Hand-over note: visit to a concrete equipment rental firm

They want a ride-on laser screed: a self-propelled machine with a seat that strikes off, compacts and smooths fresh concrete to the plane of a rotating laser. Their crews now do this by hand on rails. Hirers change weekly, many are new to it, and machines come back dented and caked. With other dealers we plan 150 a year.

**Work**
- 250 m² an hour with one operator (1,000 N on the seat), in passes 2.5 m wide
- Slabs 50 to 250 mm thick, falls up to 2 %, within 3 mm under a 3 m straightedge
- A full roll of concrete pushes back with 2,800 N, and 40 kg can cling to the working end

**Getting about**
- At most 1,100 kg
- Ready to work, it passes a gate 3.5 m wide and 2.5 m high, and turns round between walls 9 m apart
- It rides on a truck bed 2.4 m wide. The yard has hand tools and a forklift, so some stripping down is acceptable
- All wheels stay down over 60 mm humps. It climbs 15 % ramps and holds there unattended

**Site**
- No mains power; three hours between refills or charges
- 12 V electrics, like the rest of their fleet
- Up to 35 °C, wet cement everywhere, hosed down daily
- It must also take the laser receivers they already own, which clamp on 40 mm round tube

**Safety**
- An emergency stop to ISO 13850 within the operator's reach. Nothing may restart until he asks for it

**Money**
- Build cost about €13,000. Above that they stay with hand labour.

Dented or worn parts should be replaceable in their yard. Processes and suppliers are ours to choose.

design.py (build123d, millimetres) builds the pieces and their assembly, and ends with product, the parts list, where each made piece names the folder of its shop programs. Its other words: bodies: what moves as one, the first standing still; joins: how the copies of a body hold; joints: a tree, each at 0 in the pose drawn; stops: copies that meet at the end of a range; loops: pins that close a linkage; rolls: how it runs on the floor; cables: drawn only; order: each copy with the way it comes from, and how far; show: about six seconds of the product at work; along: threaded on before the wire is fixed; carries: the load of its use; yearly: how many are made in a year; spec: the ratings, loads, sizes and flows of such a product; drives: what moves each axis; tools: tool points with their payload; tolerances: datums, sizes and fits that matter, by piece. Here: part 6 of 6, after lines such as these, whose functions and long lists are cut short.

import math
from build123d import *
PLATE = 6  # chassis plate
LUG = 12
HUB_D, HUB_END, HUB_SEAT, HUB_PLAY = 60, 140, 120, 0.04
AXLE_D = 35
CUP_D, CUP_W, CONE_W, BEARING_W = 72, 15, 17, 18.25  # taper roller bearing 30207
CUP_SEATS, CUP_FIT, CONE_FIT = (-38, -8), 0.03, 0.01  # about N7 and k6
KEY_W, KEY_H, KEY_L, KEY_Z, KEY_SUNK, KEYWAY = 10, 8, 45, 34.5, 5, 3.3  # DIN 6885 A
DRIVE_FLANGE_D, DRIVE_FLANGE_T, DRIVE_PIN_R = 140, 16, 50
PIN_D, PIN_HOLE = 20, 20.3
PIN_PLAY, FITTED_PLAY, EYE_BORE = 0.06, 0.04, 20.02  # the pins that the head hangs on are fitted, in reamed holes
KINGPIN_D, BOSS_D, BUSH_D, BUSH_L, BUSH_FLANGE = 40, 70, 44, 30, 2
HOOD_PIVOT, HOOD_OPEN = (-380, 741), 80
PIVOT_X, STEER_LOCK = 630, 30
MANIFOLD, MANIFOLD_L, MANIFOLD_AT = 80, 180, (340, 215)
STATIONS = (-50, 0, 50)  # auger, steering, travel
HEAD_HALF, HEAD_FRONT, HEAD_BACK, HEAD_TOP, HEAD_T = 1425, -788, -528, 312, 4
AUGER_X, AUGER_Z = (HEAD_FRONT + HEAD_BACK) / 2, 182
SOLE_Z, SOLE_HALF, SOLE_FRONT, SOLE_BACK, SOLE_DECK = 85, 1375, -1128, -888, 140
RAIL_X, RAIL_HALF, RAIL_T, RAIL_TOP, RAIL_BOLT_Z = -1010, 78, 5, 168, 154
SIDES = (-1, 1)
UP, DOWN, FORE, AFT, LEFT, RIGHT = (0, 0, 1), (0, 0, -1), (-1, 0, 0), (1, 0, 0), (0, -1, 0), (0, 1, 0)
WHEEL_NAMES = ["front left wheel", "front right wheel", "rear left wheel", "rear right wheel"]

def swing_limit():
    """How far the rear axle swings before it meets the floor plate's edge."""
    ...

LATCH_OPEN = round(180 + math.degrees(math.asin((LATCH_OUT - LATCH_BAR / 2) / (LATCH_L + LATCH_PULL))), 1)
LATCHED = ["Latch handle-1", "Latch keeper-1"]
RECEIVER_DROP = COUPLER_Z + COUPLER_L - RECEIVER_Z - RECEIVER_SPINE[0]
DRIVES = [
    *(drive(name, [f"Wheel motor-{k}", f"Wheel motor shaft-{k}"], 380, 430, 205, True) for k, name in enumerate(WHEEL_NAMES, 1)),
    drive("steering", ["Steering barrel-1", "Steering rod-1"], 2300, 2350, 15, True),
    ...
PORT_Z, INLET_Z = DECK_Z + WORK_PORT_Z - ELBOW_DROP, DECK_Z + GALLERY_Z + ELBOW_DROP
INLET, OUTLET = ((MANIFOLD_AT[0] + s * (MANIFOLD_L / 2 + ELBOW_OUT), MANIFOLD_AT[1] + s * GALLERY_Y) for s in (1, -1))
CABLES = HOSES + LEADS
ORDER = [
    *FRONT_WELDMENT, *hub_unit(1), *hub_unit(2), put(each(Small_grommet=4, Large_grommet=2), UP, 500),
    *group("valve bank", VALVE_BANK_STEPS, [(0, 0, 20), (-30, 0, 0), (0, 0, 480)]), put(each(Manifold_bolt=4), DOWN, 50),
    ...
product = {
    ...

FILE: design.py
    "stops": [{"joint": "hood", "at": 0, "between": ["Hood top-1", "Hood rest-1"]}, {"joint": "hood", "at": HOOD_OPEN, "between": ["Hood nose-1", "Side frame-1"]},
              {"joint": "latch handle", "at": 0, "between": LATCHED}, {"joint": "hood latch", "at": LATCH_OPEN, "between": ["Latch handle-1", "Front bulkhead-1"]},
              *({"joint": "steering", "at": s * STEER_LOCK, "between": ["Rear floor-1", f"Steering stop-{k}"]} for k, s in zip((1, 2), SIDES)),
              *({"joint": "axle swing", "at": s * swing_limit(), "between": ["Rear axle beam-1", "Rear floor-1"]} for s in SIDES),
              *({"joint": f"{side} receiver", "at": RECEIVER_DROP, "between": [f"Laser receiver-{k}", f"Mast coupler-{k}"]} for k, side in ((1, "left"), (2, "right")))],
    "drives": DRIVES,
    "rolls": {"along": list(AFT), "wheels": [[name, f"Tyre-{k}"] for k, name in enumerate(WHEEL_NAMES, 1)]},
    "tools": [{"on": "Vibrating plate-1", "at": [RAIL_X, 0, SOLE_Z], "payload_kg": 40}],  # concrete that clings to the head
    "carries": [{"on": ["Seat-1"], "newtons": 1000}],
    "cables": CABLES,
    "order": ORDER,
    "show": [{"move": {"left lift": 200, "right lift": 200, "steering": 20}, "seconds": 1.2},
             {"move": {"left lift": -35, "right lift": -35, "steering": 0, "head pitch": 2}, "seconds": 1.4},
             {"move": {"roll": 700, "auger": 1080, "vibrator": 3600, "engine": 3600, "left lift": -25, "right lift": -40, "head pitch": 0}, "seconds": 2.6, "steady": True},
             {"move": {"left lift": 150, "right lift": 150, "steering": -20}, "seconds": 1.2}],
    "tolerances": {"Axle": {"features": [{"at": [0, (AXLE_D + CONE_FIT) / 2, sum(CUP_SEATS) / 2], "size": "js6", "ra": 0.8}, {"at": [0, (AXLE_D - HUB_PLAY) / 2, KEY_Z], "size": "h6"}]},
                   "Drive flange": {"features": [{"at": [0, -AXLE_D / 2, DRIVE_FLANGE_T], "size": "H7"}]},
                   "Manifold": {"features": [{"at": [STATIONS[2] / 2, 0, MANIFOLD], "place": 0.05, "ra": 0.8}]},  # the ISO 4401 face
                   **{name: {"features": [{"at": [BUSH_D / 2, 0, BUSH_L / 2], "size": "H7"}]} for name in ("Pivot boss", "Swing boss")},
                   **{name: {"features": [{"at": [(KINGPIN_D - PIN_PLAY) / 2, 0, -BUSH_L], "size": "js7", "ra": 0.8}]} for name in ("Pivot pin", "Swing pin")},
                   **{name: {"features": [{"at": [(PIN_D - FITTED_PLAY) / 2, 0, -LUG / 2], "size": "js7"}]} for name in ("Foot pin", "Trunnion pin", "Pitch pin")},
                   "Bearing housing": {"features": [{"at": [0, (CUP_D - CUP_FIT) / 2, z], "size": "JS7"} for z in (CUP_SEATS[0] - CUP_W / 2, CUP_SEATS[1] + CUP_W / 2)]}},
    "spec": {"grams": 980000, "volts": 12, "use": "vehicle, outdoor",
             "loads": [{"on": "Plough-1", "newtons": 2800, "way": list(FORE), "at": [HEAD_BACK + PLATE, 0, AUGER_Z]}],  # a full roll of concrete
             "flows": [{"of": "oil", "bar": 160, "in": [*INLET, INLET_Z - 3], "out": [*OUTLET, INLET_Z - 3], "bore": 6}]},
}
